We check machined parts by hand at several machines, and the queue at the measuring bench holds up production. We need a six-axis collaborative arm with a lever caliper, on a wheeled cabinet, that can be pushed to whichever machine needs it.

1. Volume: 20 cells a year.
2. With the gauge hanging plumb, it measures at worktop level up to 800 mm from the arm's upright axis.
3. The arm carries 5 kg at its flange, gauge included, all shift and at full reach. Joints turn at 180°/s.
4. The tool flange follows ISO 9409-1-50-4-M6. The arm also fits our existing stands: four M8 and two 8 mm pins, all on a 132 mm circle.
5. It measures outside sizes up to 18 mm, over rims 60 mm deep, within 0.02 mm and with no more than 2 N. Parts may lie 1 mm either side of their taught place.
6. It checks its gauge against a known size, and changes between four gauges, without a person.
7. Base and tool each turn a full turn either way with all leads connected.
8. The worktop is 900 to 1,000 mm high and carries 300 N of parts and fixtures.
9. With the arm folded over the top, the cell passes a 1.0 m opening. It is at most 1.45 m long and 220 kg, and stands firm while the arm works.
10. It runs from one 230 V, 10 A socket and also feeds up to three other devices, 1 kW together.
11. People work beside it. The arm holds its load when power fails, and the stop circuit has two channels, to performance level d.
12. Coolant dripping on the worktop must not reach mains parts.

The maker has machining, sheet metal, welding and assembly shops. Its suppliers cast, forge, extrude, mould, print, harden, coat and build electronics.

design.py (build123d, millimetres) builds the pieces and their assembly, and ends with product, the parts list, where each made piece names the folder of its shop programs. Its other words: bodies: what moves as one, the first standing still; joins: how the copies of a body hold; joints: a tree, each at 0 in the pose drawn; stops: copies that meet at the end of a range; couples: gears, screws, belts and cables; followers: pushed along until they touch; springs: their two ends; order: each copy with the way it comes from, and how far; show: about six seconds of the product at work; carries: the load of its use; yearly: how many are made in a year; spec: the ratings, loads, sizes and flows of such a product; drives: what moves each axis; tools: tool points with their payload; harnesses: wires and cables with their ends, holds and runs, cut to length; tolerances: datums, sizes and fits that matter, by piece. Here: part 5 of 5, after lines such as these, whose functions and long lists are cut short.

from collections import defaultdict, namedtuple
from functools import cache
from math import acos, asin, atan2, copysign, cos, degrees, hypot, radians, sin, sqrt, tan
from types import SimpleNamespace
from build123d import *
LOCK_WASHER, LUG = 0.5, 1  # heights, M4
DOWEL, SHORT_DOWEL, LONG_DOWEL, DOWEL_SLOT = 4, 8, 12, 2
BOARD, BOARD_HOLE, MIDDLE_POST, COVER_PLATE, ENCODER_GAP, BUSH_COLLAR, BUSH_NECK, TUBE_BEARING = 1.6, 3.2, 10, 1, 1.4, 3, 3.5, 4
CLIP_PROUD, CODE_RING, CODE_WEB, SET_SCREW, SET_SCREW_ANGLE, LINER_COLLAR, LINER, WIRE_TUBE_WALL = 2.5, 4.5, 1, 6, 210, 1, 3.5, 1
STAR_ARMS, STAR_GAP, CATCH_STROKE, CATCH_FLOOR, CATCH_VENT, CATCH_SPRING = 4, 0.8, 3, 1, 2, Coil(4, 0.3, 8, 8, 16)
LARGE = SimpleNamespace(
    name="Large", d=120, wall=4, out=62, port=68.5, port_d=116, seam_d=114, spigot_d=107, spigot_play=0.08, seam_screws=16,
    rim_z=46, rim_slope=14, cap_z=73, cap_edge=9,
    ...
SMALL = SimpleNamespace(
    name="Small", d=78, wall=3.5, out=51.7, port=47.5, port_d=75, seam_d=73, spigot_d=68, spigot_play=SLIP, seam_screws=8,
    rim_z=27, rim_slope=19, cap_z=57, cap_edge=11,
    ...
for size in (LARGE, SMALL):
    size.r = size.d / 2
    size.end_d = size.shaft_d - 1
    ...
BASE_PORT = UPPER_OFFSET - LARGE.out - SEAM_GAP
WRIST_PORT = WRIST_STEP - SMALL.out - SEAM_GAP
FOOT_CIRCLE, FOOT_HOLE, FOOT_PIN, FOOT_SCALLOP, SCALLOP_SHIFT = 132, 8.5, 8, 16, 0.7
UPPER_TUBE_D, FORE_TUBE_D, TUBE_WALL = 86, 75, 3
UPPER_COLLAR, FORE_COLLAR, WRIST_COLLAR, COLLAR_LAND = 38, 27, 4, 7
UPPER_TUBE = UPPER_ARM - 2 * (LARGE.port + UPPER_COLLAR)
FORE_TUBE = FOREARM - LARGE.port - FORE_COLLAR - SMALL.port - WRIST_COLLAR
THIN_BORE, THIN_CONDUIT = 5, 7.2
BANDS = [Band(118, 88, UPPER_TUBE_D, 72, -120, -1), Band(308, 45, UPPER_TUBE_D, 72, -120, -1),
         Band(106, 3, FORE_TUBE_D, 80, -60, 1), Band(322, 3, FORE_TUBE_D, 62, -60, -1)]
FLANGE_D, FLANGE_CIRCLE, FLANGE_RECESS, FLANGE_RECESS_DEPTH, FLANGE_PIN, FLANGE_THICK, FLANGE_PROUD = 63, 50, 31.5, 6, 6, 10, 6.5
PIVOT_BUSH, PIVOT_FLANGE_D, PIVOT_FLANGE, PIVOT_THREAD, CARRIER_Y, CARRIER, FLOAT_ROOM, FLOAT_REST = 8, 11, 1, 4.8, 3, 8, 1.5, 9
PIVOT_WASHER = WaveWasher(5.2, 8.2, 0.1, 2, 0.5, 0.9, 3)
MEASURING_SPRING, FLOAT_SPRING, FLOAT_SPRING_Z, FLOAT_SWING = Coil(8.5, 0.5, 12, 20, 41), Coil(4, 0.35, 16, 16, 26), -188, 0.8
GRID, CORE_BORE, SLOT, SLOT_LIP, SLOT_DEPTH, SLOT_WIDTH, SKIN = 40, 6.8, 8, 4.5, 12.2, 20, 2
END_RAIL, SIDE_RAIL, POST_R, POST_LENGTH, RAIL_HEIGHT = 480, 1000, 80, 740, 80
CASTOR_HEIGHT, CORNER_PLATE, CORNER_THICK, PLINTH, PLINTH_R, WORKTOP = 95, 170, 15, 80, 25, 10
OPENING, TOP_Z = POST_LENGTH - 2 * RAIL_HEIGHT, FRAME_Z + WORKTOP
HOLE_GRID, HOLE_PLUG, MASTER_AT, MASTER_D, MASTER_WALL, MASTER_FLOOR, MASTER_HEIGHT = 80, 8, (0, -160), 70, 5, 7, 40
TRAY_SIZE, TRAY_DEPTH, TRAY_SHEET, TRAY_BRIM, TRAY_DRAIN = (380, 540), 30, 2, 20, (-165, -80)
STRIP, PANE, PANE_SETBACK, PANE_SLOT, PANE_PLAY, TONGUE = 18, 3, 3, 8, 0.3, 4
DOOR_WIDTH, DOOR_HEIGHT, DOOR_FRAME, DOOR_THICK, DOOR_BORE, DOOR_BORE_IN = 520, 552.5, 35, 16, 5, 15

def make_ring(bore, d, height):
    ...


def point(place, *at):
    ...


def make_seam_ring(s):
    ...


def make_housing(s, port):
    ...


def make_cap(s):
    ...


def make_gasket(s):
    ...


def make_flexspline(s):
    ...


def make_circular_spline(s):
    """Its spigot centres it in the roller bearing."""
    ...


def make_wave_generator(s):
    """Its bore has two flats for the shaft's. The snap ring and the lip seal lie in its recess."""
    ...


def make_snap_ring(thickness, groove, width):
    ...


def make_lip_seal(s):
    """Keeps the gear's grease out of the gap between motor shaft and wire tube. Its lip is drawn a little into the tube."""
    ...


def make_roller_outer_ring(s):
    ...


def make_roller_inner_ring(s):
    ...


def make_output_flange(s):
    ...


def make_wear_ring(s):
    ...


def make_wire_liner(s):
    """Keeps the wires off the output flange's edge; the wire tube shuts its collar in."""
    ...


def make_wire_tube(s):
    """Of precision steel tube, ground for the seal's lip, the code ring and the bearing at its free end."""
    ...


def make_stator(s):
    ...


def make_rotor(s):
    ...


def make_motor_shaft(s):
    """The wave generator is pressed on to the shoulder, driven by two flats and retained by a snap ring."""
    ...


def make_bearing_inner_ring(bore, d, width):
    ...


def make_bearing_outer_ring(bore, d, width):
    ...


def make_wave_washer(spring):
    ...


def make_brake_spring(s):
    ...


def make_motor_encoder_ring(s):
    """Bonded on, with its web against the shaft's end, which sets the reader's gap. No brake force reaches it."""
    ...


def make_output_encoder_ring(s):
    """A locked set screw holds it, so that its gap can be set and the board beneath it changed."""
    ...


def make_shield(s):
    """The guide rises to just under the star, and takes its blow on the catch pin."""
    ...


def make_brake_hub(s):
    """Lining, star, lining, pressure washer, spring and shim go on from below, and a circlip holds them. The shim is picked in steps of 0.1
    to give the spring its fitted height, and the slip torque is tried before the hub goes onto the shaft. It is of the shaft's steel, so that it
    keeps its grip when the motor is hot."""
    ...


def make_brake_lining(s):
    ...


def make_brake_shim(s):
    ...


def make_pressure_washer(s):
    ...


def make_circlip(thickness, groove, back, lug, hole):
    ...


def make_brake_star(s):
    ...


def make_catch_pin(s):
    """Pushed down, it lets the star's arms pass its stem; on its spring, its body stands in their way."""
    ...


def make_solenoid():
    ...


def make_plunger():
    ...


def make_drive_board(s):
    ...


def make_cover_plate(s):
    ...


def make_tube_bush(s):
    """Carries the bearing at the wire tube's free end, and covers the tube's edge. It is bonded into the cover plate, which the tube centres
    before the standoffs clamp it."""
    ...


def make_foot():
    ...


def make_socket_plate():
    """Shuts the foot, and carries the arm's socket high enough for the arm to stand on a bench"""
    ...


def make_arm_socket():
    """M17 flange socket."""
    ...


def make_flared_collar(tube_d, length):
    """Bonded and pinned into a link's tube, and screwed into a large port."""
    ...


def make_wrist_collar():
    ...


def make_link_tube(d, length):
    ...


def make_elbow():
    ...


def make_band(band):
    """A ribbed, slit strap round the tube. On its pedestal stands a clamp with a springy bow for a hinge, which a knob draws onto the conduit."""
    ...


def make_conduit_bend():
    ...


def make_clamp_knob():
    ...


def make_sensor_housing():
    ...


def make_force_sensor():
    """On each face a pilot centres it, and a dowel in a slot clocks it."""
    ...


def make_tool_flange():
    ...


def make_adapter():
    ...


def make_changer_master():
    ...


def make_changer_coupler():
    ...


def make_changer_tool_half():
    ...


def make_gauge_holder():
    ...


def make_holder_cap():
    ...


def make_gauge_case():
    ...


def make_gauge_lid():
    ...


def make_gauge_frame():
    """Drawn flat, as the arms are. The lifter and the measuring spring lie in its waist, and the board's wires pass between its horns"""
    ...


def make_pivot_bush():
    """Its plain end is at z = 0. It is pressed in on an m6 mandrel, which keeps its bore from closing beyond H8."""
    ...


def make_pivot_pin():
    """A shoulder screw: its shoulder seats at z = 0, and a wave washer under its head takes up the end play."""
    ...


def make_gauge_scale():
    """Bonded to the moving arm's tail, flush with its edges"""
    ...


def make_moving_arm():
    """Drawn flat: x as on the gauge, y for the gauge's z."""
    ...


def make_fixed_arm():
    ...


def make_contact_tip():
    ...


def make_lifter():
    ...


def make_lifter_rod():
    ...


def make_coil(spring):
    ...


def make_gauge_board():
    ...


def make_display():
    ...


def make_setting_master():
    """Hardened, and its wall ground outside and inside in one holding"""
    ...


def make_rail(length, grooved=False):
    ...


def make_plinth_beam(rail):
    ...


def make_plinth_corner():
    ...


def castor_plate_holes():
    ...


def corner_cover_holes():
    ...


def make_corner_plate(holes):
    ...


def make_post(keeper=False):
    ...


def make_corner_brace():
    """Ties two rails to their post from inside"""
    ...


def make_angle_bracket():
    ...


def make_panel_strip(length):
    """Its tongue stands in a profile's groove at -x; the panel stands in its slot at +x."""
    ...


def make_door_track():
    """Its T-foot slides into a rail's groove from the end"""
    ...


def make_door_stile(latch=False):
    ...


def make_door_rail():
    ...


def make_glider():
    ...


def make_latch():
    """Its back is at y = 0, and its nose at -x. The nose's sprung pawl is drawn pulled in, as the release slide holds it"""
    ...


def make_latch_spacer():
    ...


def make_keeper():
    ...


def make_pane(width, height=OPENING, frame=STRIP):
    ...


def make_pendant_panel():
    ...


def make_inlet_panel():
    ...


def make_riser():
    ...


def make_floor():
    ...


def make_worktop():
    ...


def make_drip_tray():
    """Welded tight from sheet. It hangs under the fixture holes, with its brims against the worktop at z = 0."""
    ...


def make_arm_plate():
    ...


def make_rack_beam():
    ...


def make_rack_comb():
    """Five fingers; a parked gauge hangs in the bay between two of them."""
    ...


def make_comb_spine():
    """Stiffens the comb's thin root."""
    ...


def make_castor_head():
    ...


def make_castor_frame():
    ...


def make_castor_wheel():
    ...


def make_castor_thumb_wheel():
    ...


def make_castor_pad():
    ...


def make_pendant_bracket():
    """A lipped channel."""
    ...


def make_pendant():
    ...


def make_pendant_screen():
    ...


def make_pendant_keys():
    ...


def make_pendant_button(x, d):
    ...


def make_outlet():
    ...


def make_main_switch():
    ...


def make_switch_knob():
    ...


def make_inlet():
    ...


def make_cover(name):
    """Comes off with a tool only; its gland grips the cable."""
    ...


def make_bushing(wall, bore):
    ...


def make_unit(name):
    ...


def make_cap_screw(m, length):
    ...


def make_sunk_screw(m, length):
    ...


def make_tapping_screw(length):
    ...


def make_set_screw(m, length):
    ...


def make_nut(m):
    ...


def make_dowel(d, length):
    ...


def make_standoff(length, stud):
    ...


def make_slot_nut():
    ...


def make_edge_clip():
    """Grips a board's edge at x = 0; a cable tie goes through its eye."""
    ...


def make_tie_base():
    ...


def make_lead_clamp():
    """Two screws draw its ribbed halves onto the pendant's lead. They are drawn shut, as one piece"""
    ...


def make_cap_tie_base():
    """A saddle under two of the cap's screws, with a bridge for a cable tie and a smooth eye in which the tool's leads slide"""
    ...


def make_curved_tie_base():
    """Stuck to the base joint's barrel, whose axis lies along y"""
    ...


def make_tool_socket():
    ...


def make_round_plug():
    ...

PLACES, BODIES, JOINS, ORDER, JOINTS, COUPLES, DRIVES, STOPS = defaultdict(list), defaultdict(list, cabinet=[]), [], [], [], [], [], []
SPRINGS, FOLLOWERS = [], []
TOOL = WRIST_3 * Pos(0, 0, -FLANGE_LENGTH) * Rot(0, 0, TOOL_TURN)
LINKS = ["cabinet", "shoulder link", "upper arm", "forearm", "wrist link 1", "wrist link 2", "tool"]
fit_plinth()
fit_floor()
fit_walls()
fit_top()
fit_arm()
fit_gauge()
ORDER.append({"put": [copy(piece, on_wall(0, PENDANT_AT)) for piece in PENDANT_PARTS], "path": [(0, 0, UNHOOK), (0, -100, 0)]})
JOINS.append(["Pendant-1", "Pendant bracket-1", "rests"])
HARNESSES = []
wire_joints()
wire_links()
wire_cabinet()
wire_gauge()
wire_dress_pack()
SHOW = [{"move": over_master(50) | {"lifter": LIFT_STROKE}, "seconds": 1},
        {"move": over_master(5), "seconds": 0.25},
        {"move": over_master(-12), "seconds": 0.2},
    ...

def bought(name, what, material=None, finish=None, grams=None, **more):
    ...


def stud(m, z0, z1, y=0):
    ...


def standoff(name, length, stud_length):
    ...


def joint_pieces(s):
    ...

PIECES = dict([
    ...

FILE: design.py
    standoff("Pillar M3x15", 15, 10),
    standoff("Standoff M3x20", 20, 6),
    standoff("Standoff M3x10", 10, 6),
    bought("Foot pin", "ISO2338 8x16"),
    bought("Flange pin", "ISO2338 6x16"),
    bought("Dowel 4x8", "ISO2338 4x8"),
    bought("Dowel 4x12", "ISO2338 4x12"),
    bought("Pivot pin", "ground shoulder screw 5 g6 x 10, M4", "alloy steel", "steel", 3.8, threads=[stud(4, 0, -PIVOT_THREAD)]),
    bought("Pivot bush", "flanged sintered bronze bush 5 x 8 x 9.5", "bronze", "brass", 2.5),
    bought("Nut M3", "ISO4032 M3"),
    bought("Nut M4", "ISO4032 M4"),
    bought("Earth stud nut", "ISO4032 M4"),
    bought("Set screw M3x6", "ISO4026 M3x6"),
    bought("Lock washer M4", "toothed lock washer for M4", "spring steel", "zinc steel", 0.14),
    bought("Earth stud M4x12", "ISO10642 M4x12"),
    bought("Earth stud M4x16", "ISO10642 M4x16"),
    bought("Earth stud M4x20", "ISO10642 M4x20"),
    *joint_pieces(LARGE),
    *joint_pieces(SMALL),
    *(bought(name, name.replace(kind, standard)) for kind, standard in (("Screw", "ISO4762"), ("Sunk screw", "ISO10642"), ("Tapping screw", "TAPPING"))
      for name in PLACES if name.startswith(kind)),
])


def placed(piece, shape):
    return [place * shape for place in PLACES[piece]]


if __name__ == "__main__":
    assembly = Compound(children=[
        *placed("Plinth corner", make_plinth_corner()),  # Plinth corner
        *placed("End plinth beam", make_plinth_beam(END_RAIL)),  # End plinth beam
        *placed("Side plinth beam", make_plinth_beam(SIDE_RAIL)),  # Side plinth beam
        *placed("Post", make_post()),  # Post
        *placed("Door post", make_post(keeper=True)),  # Door post
        *placed("Lower end rail", make_rail(END_RAIL)),  # Lower end rail
        *placed("Lower side rail", make_rail(SIDE_RAIL)),  # Lower side rail
        *placed("Top end rail", make_rail(END_RAIL, grooved=True)),  # Top end rail
        *placed("Top side rail", make_rail(SIDE_RAIL, grooved=True)),  # Top side rail
        *placed("Cross member", make_rail(END_RAIL + 2 * GRID, grooved=True)),  # Cross member
        *placed("Angle bracket", make_angle_bracket()),  # Angle bracket
        *placed("Riser", make_riser()),  # Riser
        *placed("Upright strip", make_panel_strip(OPENING)),  # Upright strip
        *placed("End strip", make_panel_strip(END_RAIL - 2 * STRIP)),  # End strip
        *placed("Side strip", make_panel_strip(SIDE_RAIL - 2 * STRIP)),  # Side strip
        *placed("Door track", make_door_track()),  # Door track
        *placed("Door rail", make_door_rail()),  # Door rail
        *placed("Door stile", make_door_stile()),  # Door stile
        *placed("Latch stile", make_door_stile(latch=True)),  # Latch stile
        *placed("Castor plate", make_corner_plate(castor_plate_holes())),  # Castor plate
        *placed("Worktop", make_worktop()),  # Worktop
        *placed("Keeper", make_keeper()),  # Keeper
        *placed("Latch spacer", make_latch_spacer()),  # Latch spacer
        *placed("Rack beam", make_rack_beam()),  # Rack beam
        *placed("Corner cover", make_corner_plate(corner_cover_holes())),  # Corner cover
        *placed("Rack comb", make_rack_comb()),  # Rack comb
        *placed("Comb spine", make_comb_spine()),  # Comb spine
        *placed("Glider", make_glider()),  # Glider
        *placed("Arm plate", make_arm_plate()),  # Arm plate
        *placed("Floor", make_floor()),  # Floor
        *placed("Drip tray", make_drip_tray()),  # Drip tray
        *placed("Corner brace", make_corner_brace()),  # Corner brace
        *placed("Pendant bracket", make_pendant_bracket()),  # Pendant bracket
        *placed("Pendant panel", make_pendant_panel()),  # Pendant panel
        *placed("Inlet panel", make_inlet_panel()),  # Inlet panel
        *placed("Back panel", make_pane(SIDE_RAIL)),  # Back panel
        *placed("Door pane", make_pane(DOOR_WIDTH, DOOR_HEIGHT, DOOR_FRAME)),  # Door pane
        *placed("Setting master", make_setting_master()),  # Setting master
        *placed("Base housing", make_housing(LARGE, BASE_PORT)),  # Base housing
        *placed("Wrist housing", make_housing(SMALL, WRIST_PORT)),  # Wrist housing
        *placed("Elbow", make_elbow()),  # Elbow
        *placed("Foot", make_foot()),  # Foot
        *placed("Socket plate", make_socket_plate()),  # Socket plate
        *placed("Upper arm tube", make_link_tube(UPPER_TUBE_D, UPPER_TUBE)),  # Upper arm tube
        *placed("Forearm tube", make_link_tube(FORE_TUBE_D, FORE_TUBE)),  # Forearm tube
        *placed("Upper arm collar", make_flared_collar(UPPER_TUBE_D, UPPER_COLLAR)),  # Upper arm collar
        *placed("Forearm collar", make_flared_collar(FORE_TUBE_D, FORE_COLLAR)),  # Forearm collar
        *placed("Wrist collar", make_wrist_collar()),  # Wrist collar
        *placed("Sensor housing", make_sensor_housing()),  # Sensor housing
        *placed("Tool flange", make_tool_flange()),  # Tool flange
        *placed("Gauge holder", make_gauge_holder()),  # Gauge holder
        *placed("Holder cap", make_holder_cap()),  # Holder cap
        *placed("Adapter", make_adapter()),  # Adapter

        *placed("Upper band", make_band(BANDS[0])),  # Upper band
        *placed("Elbow band", make_band(BANDS[2])),  # Elbow band
        *placed("Wrist band", make_band(BANDS[3])),  # Wrist band
        *placed("Gauge case", make_gauge_case()),  # Gauge case
        *placed("Gauge lid", make_gauge_lid()),  # Gauge lid
        *placed("Fixed contact arm", make_fixed_arm()),  # Fixed contact arm
        *placed("Moving contact arm", make_moving_arm()),  # Moving contact arm
        *placed("Measuring spring", make_coil(MEASURING_SPRING)),  # Measuring spring
        *placed("Float spring", make_coil(FLOAT_SPRING)),  # Float spring
        *placed("Gauge frame", make_gauge_frame()),  # Gauge frame
        *placed("Gauge board", make_gauge_board()),  # Gauge board
        *placed("Catch spring", make_coil(CATCH_SPRING)),  # Catch spring
        *placed("Brake solenoid", make_solenoid()),  # Brake solenoid
        *placed("Solenoid plunger", make_plunger()),  # Solenoid plunger
        *placed("Castor head", make_castor_head()),  # Castor head
        *placed("Castor frame", make_castor_frame()),  # Castor frame
        *placed("Castor wheel", make_castor_wheel()),  # Castor wheel
        *placed("Castor thumb wheel", make_castor_thumb_wheel()),  # Castor thumb wheel
        *placed("Castor pad", make_castor_pad()),  # Castor pad
        *placed("Pendant", make_pendant()),  # Pendant
        *placed("Pendant screen", make_pendant_screen()),  # Pendant screen
        *placed("Pendant keys", make_pendant_keys()),  # Pendant keys
        *placed("Stop button", make_pendant_button(-48, 30)),  # Stop button
        *placed("Mode selector", make_pendant_button(-92, 18)),  # Mode selector
        *placed("Latch", make_latch()),  # Latch
        *placed("Outlet", make_outlet()),  # Outlet
        *placed("Main switch", make_main_switch()),  # Main switch
        *placed("Switch knob", make_switch_knob()),  # Switch knob
        *placed("Mains inlet", make_inlet()),  # Mains inlet
        *placed("Outlet cover", make_cover("Outlet cover")),  # Outlet cover
        *placed("Switch cover", make_cover("Switch cover")),  # Switch cover
        *placed("Inlet cover", make_cover("Inlet cover")),  # Inlet cover
        *placed("Panel bushing", make_bushing(PANE, 8)),  # Panel bushing
        *placed("Worktop bushing", make_bushing(WORKTOP, THIN_CONDUIT)),  # Worktop bushing
        *placed("Arm socket", make_arm_socket()),  # Arm socket
        *placed("Control box", make_unit("Control box")),  # Control box
        *placed("Breaker box", make_unit("Breaker box")),  # Breaker box
        *placed("Power supply", make_unit("Power supply")),  # Power supply
        *placed("Computer", make_unit("Computer")),  # Computer
        *placed("Clamp knob", make_clamp_knob()),  # Clamp knob
        *placed("Conduit bend", make_conduit_bend()),  # Conduit bend
        *placed("Edge clip", make_edge_clip()),  # Edge clip
        *placed("Tie base", make_tie_base()),  # Tie base
        *placed("Cap tie base", make_cap_tie_base()),  # Cap tie base
        *placed("Curved tie base", make_curved_tie_base()),  # Curved tie base
        *placed("Lead clamp", make_lead_clamp()),  # Lead clamp
        *placed("Worktop plug", make_set_screw(8, HOLE_PLUG)),  # Worktop plug
        *placed("Tray plug", make_bushing(TRAY_SHEET, 0)),  # Tray plug
        *placed("Slot nut", make_slot_nut()),  # Slot nut
        *placed("Force sensor", make_force_sensor()),  # Force sensor
        *placed("Tool socket", make_tool_socket()),  # Tool socket
        *placed("Tool plug", make_round_plug()),  # Tool plug
        *placed("Changer plug", make_round_plug()),  # Changer plug
        *placed("Changer master", make_changer_master()),  # Changer master
        *placed("Changer coupler", make_changer_coupler()),  # Changer coupler
        *placed("Changer tool half", make_changer_tool_half()),  # Changer tool half
        *placed("Lifter", make_lifter()),  # Lifter
        *placed("Lifter rod", make_lifter_rod()),  # Lifter rod
        *placed("Display", make_display()),  # Display
        *placed("Gauge scale", make_gauge_scale()),  # Gauge scale
        *placed("Pivot washer", make_wave_washer(PIVOT_WASHER)),  # Pivot washer
        *placed("Contact tip", make_contact_tip()),  # Contact tip
        *placed("Pillar M3x20", make_standoff(20, 10)),  # Pillar M3x20
        *placed("Pillar M3x15", make_standoff(15, 10)),  # Pillar M3x15
        *placed("Standoff M3x20", make_standoff(20, 6)),  # Standoff M3x20
        *placed("Standoff M3x10", make_standoff(10, 6)),  # Standoff M3x10
        *placed("Foot pin", make_dowel(FOOT_PIN, 16)),  # Foot pin
        *placed("Flange pin", make_dowel(FLANGE_PIN, 16)),  # Flange pin
        *placed("Dowel 4x8", make_dowel(DOWEL, SHORT_DOWEL)),  # Dowel 4x8
        *placed("Dowel 4x12", make_dowel(DOWEL, LONG_DOWEL)),  # Dowel 4x12
        *placed("Pivot pin", make_pivot_pin()),  # Pivot pin
        *placed("Pivot bush", make_pivot_bush()),  # Pivot bush
        *placed("Nut M3", make_nut(3)),  # Nut M3
        *placed("Nut M4", make_nut(4)),  # Nut M4
        *placed("Earth stud nut", make_nut(4)),  # Earth stud nut
        *placed("Set screw M3x6", make_set_screw(3, SET_SCREW)),  # Set screw M3x6
        *placed("Lock washer M4", make_ring(4.3, 8, LOCK_WASHER)),  # Lock washer M4
        *placed("Earth stud M4x12", make_sunk_screw(4, 12)),  # Earth stud M4x12
        *placed("Earth stud M4x16", make_sunk_screw(4, 16)),  # Earth stud M4x16
        *placed("Earth stud M4x20", make_sunk_screw(4, 20)),  # Earth stud M4x20
        *placed("Large housing", make_housing(LARGE, LARGE.port)),  # Large housing
        *placed("Large cap", make_cap(LARGE)),  # Large cap
        *placed("Large cap gasket", make_gasket(LARGE)),  # Large cap gasket
        *placed("Large seam ring", make_seam_ring(LARGE)),  # Large seam ring
        *placed("Large wear ring", make_wear_ring(LARGE)),  # Large wear ring
        *placed("Large output flange", make_output_flange(LARGE)),  # Large output flange
        *placed("Large wire tube", make_wire_tube(LARGE)),  # Large wire tube
        *placed("Large wire liner", make_wire_liner(LARGE)),  # Large wire liner
        *placed("Large flexspline", make_flexspline(LARGE)),  # Large flexspline
        *placed("Large circular spline", make_circular_spline(LARGE)),  # Large circular spline
        *placed("Large wave generator", make_wave_generator(LARGE)),  # Large wave generator
        *placed("Large roller bearing outer ring", make_roller_outer_ring(LARGE)),  # Large roller bearing outer ring
        *placed("Large roller bearing inner ring", make_roller_inner_ring(LARGE)),  # Large roller bearing inner ring
        *placed("Large stator", make_stator(LARGE)),  # Large stator
        *placed("Large rotor", make_rotor(LARGE)),  # Large rotor
        *placed("Large motor shaft", make_motor_shaft(LARGE)),  # Large motor shaft
        *placed("Large ball bearing inner ring", make_bearing_inner_ring(LARGE.shaft_d, LARGE.bearing_d, LARGE.bearing_w)),  # Large ball bearing inner ring
        *placed("Large ball bearing outer ring", make_bearing_outer_ring(LARGE.shaft_d, LARGE.bearing_d, LARGE.bearing_w)),  # Large ball bearing outer ring
        *placed("Large preload washer", make_wave_washer(LARGE.preload)),  # Large preload washer
        *placed("Large bearing shield", make_shield(LARGE)),  # Large bearing shield
        *placed("Large brake hub", make_brake_hub(LARGE)),  # Large brake hub
        *placed("Large brake star", make_brake_star(LARGE)),  # Large brake star
        *placed("Large brake spring", make_brake_spring(LARGE)),  # Large brake spring
        *placed("Large brake lining", make_brake_lining(LARGE)),  # Large brake lining
        *placed("Large pressure washer", make_pressure_washer(LARGE)),  # Large pressure washer
        *placed("Large brake circlip", make_circlip(*LARGE.circlip)),  # Large brake circlip
        *placed("Large brake shim", make_brake_shim(LARGE)),  # Large brake shim
        *placed("Large snap ring", make_snap_ring(*LARGE.snap)),  # Large snap ring
        *placed("Large catch pin", make_catch_pin(LARGE)),  # Large catch pin
        *placed("Large motor encoder ring", make_motor_encoder_ring(LARGE)),  # Large motor encoder ring
        *placed("Large output encoder ring", make_output_encoder_ring(LARGE)),  # Large output encoder ring
        *placed("Large drive board", make_drive_board(LARGE)),  # Large drive board
        *placed("Large cover plate", make_cover_plate(LARGE)),  # Large cover plate
        *placed("Large tube bush", make_tube_bush(LARGE)),  # Large tube bush
        *placed("Large tube bearing inner ring", make_bearing_inner_ring(LARGE.tube_d, LARGE.tube_bearing_d, TUBE_BEARING)),  # Large tube bearing inner ring
        *placed("Large tube bearing outer ring", make_bearing_outer_ring(LARGE.tube_d, LARGE.tube_bearing_d, TUBE_BEARING)),  # Large tube bearing outer ring
        *placed("Large lip seal", make_lip_seal(LARGE)),  # Large lip seal
        *placed("Small housing", make_housing(SMALL, SMALL.port)),  # Small housing
        *placed("Small cap", make_cap(SMALL)),  # Small cap
        *placed("Small cap gasket", make_gasket(SMALL)),  # Small cap gasket
        *placed("Small seam ring", make_seam_ring(SMALL)),  # Small seam ring
        *placed("Small wear ring", make_wear_ring(SMALL)),  # Small wear ring
        *placed("Small output flange", make_output_flange(SMALL)),  # Small output flange
        *placed("Small wire tube", make_wire_tube(SMALL)),  # Small wire tube
        *placed("Small wire liner", make_wire_liner(SMALL)),  # Small wire liner
        *placed("Small flexspline", make_flexspline(SMALL)),  # Small flexspline
        *placed("Small circular spline", make_circular_spline(SMALL)),  # Small circular spline
        *placed("Small wave generator", make_wave_generator(SMALL)),  # Small wave generator
        *placed("Small roller bearing outer ring", make_roller_outer_ring(SMALL)),  # Small roller bearing outer ring
        *placed("Small roller bearing inner ring", make_roller_inner_ring(SMALL)),  # Small roller bearing inner ring
        *placed("Small stator", make_stator(SMALL)),  # Small stator
        *placed("Small rotor", make_rotor(SMALL)),  # Small rotor
        *placed("Small motor shaft", make_motor_shaft(SMALL)),  # Small motor shaft
        *placed("Small ball bearing inner ring", make_bearing_inner_ring(SMALL.shaft_d, SMALL.bearing_d, SMALL.bearing_w)),  # Small ball bearing inner ring
        *placed("Small ball bearing outer ring", make_bearing_outer_ring(SMALL.shaft_d, SMALL.bearing_d, SMALL.bearing_w)),  # Small ball bearing outer ring
        *placed("Small preload washer", make_wave_washer(SMALL.preload)),  # Small preload washer
        *placed("Small bearing shield", make_shield(SMALL)),  # Small bearing shield
        *placed("Small brake hub", make_brake_hub(SMALL)),  # Small brake hub
        *placed("Small brake star", make_brake_star(SMALL)),  # Small brake star
        *placed("Small brake spring", make_brake_spring(SMALL)),  # Small brake spring
        *placed("Small brake lining", make_brake_lining(SMALL)),  # Small brake lining
        *placed("Small pressure washer", make_pressure_washer(SMALL)),  # Small pressure washer
        *placed("Small brake circlip", make_circlip(*SMALL.circlip)),  # Small brake circlip
        *placed("Small brake shim", make_brake_shim(SMALL)),  # Small brake shim
        *placed("Small snap ring", make_snap_ring(*SMALL.snap)),  # Small snap ring
        *placed("Small catch pin", make_catch_pin(SMALL)),  # Small catch pin
        *placed("Small motor encoder ring", make_motor_encoder_ring(SMALL)),  # Small motor encoder ring
        *placed("Small output encoder ring", make_output_encoder_ring(SMALL)),  # Small output encoder ring
        *placed("Small drive board", make_drive_board(SMALL)),  # Small drive board
        *placed("Small cover plate", make_cover_plate(SMALL)),  # Small cover plate
        *placed("Small tube bush", make_tube_bush(SMALL)),  # Small tube bush
        *placed("Small tube bearing inner ring", make_bearing_inner_ring(SMALL.tube_d, SMALL.tube_bearing_d, TUBE_BEARING)),  # Small tube bearing inner ring
        *placed("Small tube bearing outer ring", make_bearing_outer_ring(SMALL.tube_d, SMALL.tube_bearing_d, TUBE_BEARING)),  # Small tube bearing outer ring
        *placed("Small lip seal", make_lip_seal(SMALL)),  # Small lip seal
        *placed("Screw M3x6", make_cap_screw(3, 6)),  # Screw M3x6
        *placed("Screw M3x8", make_cap_screw(3, 8)),  # Screw M3x8
        *placed("Screw M3x12", make_cap_screw(3, 12)),  # Screw M3x12
        *placed("Screw M3x16", make_cap_screw(3, 16)),  # Screw M3x16
        *placed("Screw M3x22", make_cap_screw(3, 22)),  # Screw M3x22
        *placed("Screw M4x10", make_cap_screw(4, 10)),  # Screw M4x10
        *placed("Screw M4x16", make_cap_screw(4, 16)),  # Screw M4x16
        *placed("Screw M4x20", make_cap_screw(4, 20)),  # Screw M4x20
        *placed("Screw M4x25", make_cap_screw(4, 25)),  # Screw M4x25
        *placed("Screw M4x30", make_cap_screw(4, 30)),  # Screw M4x30
        *placed("Screw M4x40", make_cap_screw(4, 40)),  # Screw M4x40
        *placed("Screw M5x8", make_cap_screw(5, 8)),  # Screw M5x8
        *placed("Screw M5x20", make_cap_screw(5, 20)),  # Screw M5x20
        *placed("Screw M6x14", make_cap_screw(6, 14)),  # Screw M6x14
        *placed("Screw M6x20", make_cap_screw(6, 20)),  # Screw M6x20
        *placed("Screw M6x40", make_cap_screw(6, 40)),  # Screw M6x40
        *placed("Screw M8x14", make_cap_screw(8, 14)),  # Screw M8x14
        *placed("Screw M8x16", make_cap_screw(8, 16)),  # Screw M8x16
        *placed("Screw M8x25", make_cap_screw(8, 25)),  # Screw M8x25
        *placed("Screw M8x30", make_cap_screw(8, 30)),  # Screw M8x30
        *placed("Screw M8x110", make_cap_screw(8, 110)),  # Screw M8x110
        *placed("Sunk screw M3x8", make_sunk_screw(3, 8)),  # Sunk screw M3x8
        *placed("Sunk screw M4x10", make_sunk_screw(4, 10)),  # Sunk screw M4x10
        *placed("Sunk screw M4x16", make_sunk_screw(4, 16)),  # Sunk screw M4x16
        *placed("Sunk screw M8x20", make_sunk_screw(8, 20)),  # Sunk screw M8x20
        *placed("Sunk screw M8x30", make_sunk_screw(8, 30)),  # Sunk screw M8x30
        *placed("Sunk screw M8x35", make_sunk_screw(8, 35)),  # Sunk screw M8x35
        *placed("Tapping screw 2.9x9.5", make_tapping_screw(9.5)),  # Tapping screw 2.9x9.5
    ])

product = {
    "name": "Mobile measuring cell with a six-axis collaborative arm",
    "yearly": 20,
    "pieces": PIECES,
    "bodies": BODIES,
    "joins": JOINS,
    "joints": sorted(JOINTS, key=lambda joint: LINKS.index(joint["on"]) if joint["on"] in LINKS else len(LINKS)),
    "stops": STOPS,
    "couples": COUPLES,
    "drives": DRIVES,
    "followers": FOLLOWERS,
    "springs": SPRINGS,
    "tools": [{"on": "Tool flange-1", "at": point(TOOL, 0, 0, 0), "payload_kg": 5}],
    "harnesses": HARNESSES,
    "order": ORDER,
    "show": SHOW,
    # The fixed arm is screwed to its frame, and both dowel holes are then reamed through the pair
    "tolerances": {"together": [["Gauge frame", "Fixed contact arm"]]},
    "carries": [{"on": ["Worktop-1"], "newtons": 300}],
    "spec": {"grams": 192000, "volts": 230, "watts": 700, "mates": [["Tool flange-1", "PCD 50"], ["Foot-1", "PCD 132"]]},
}
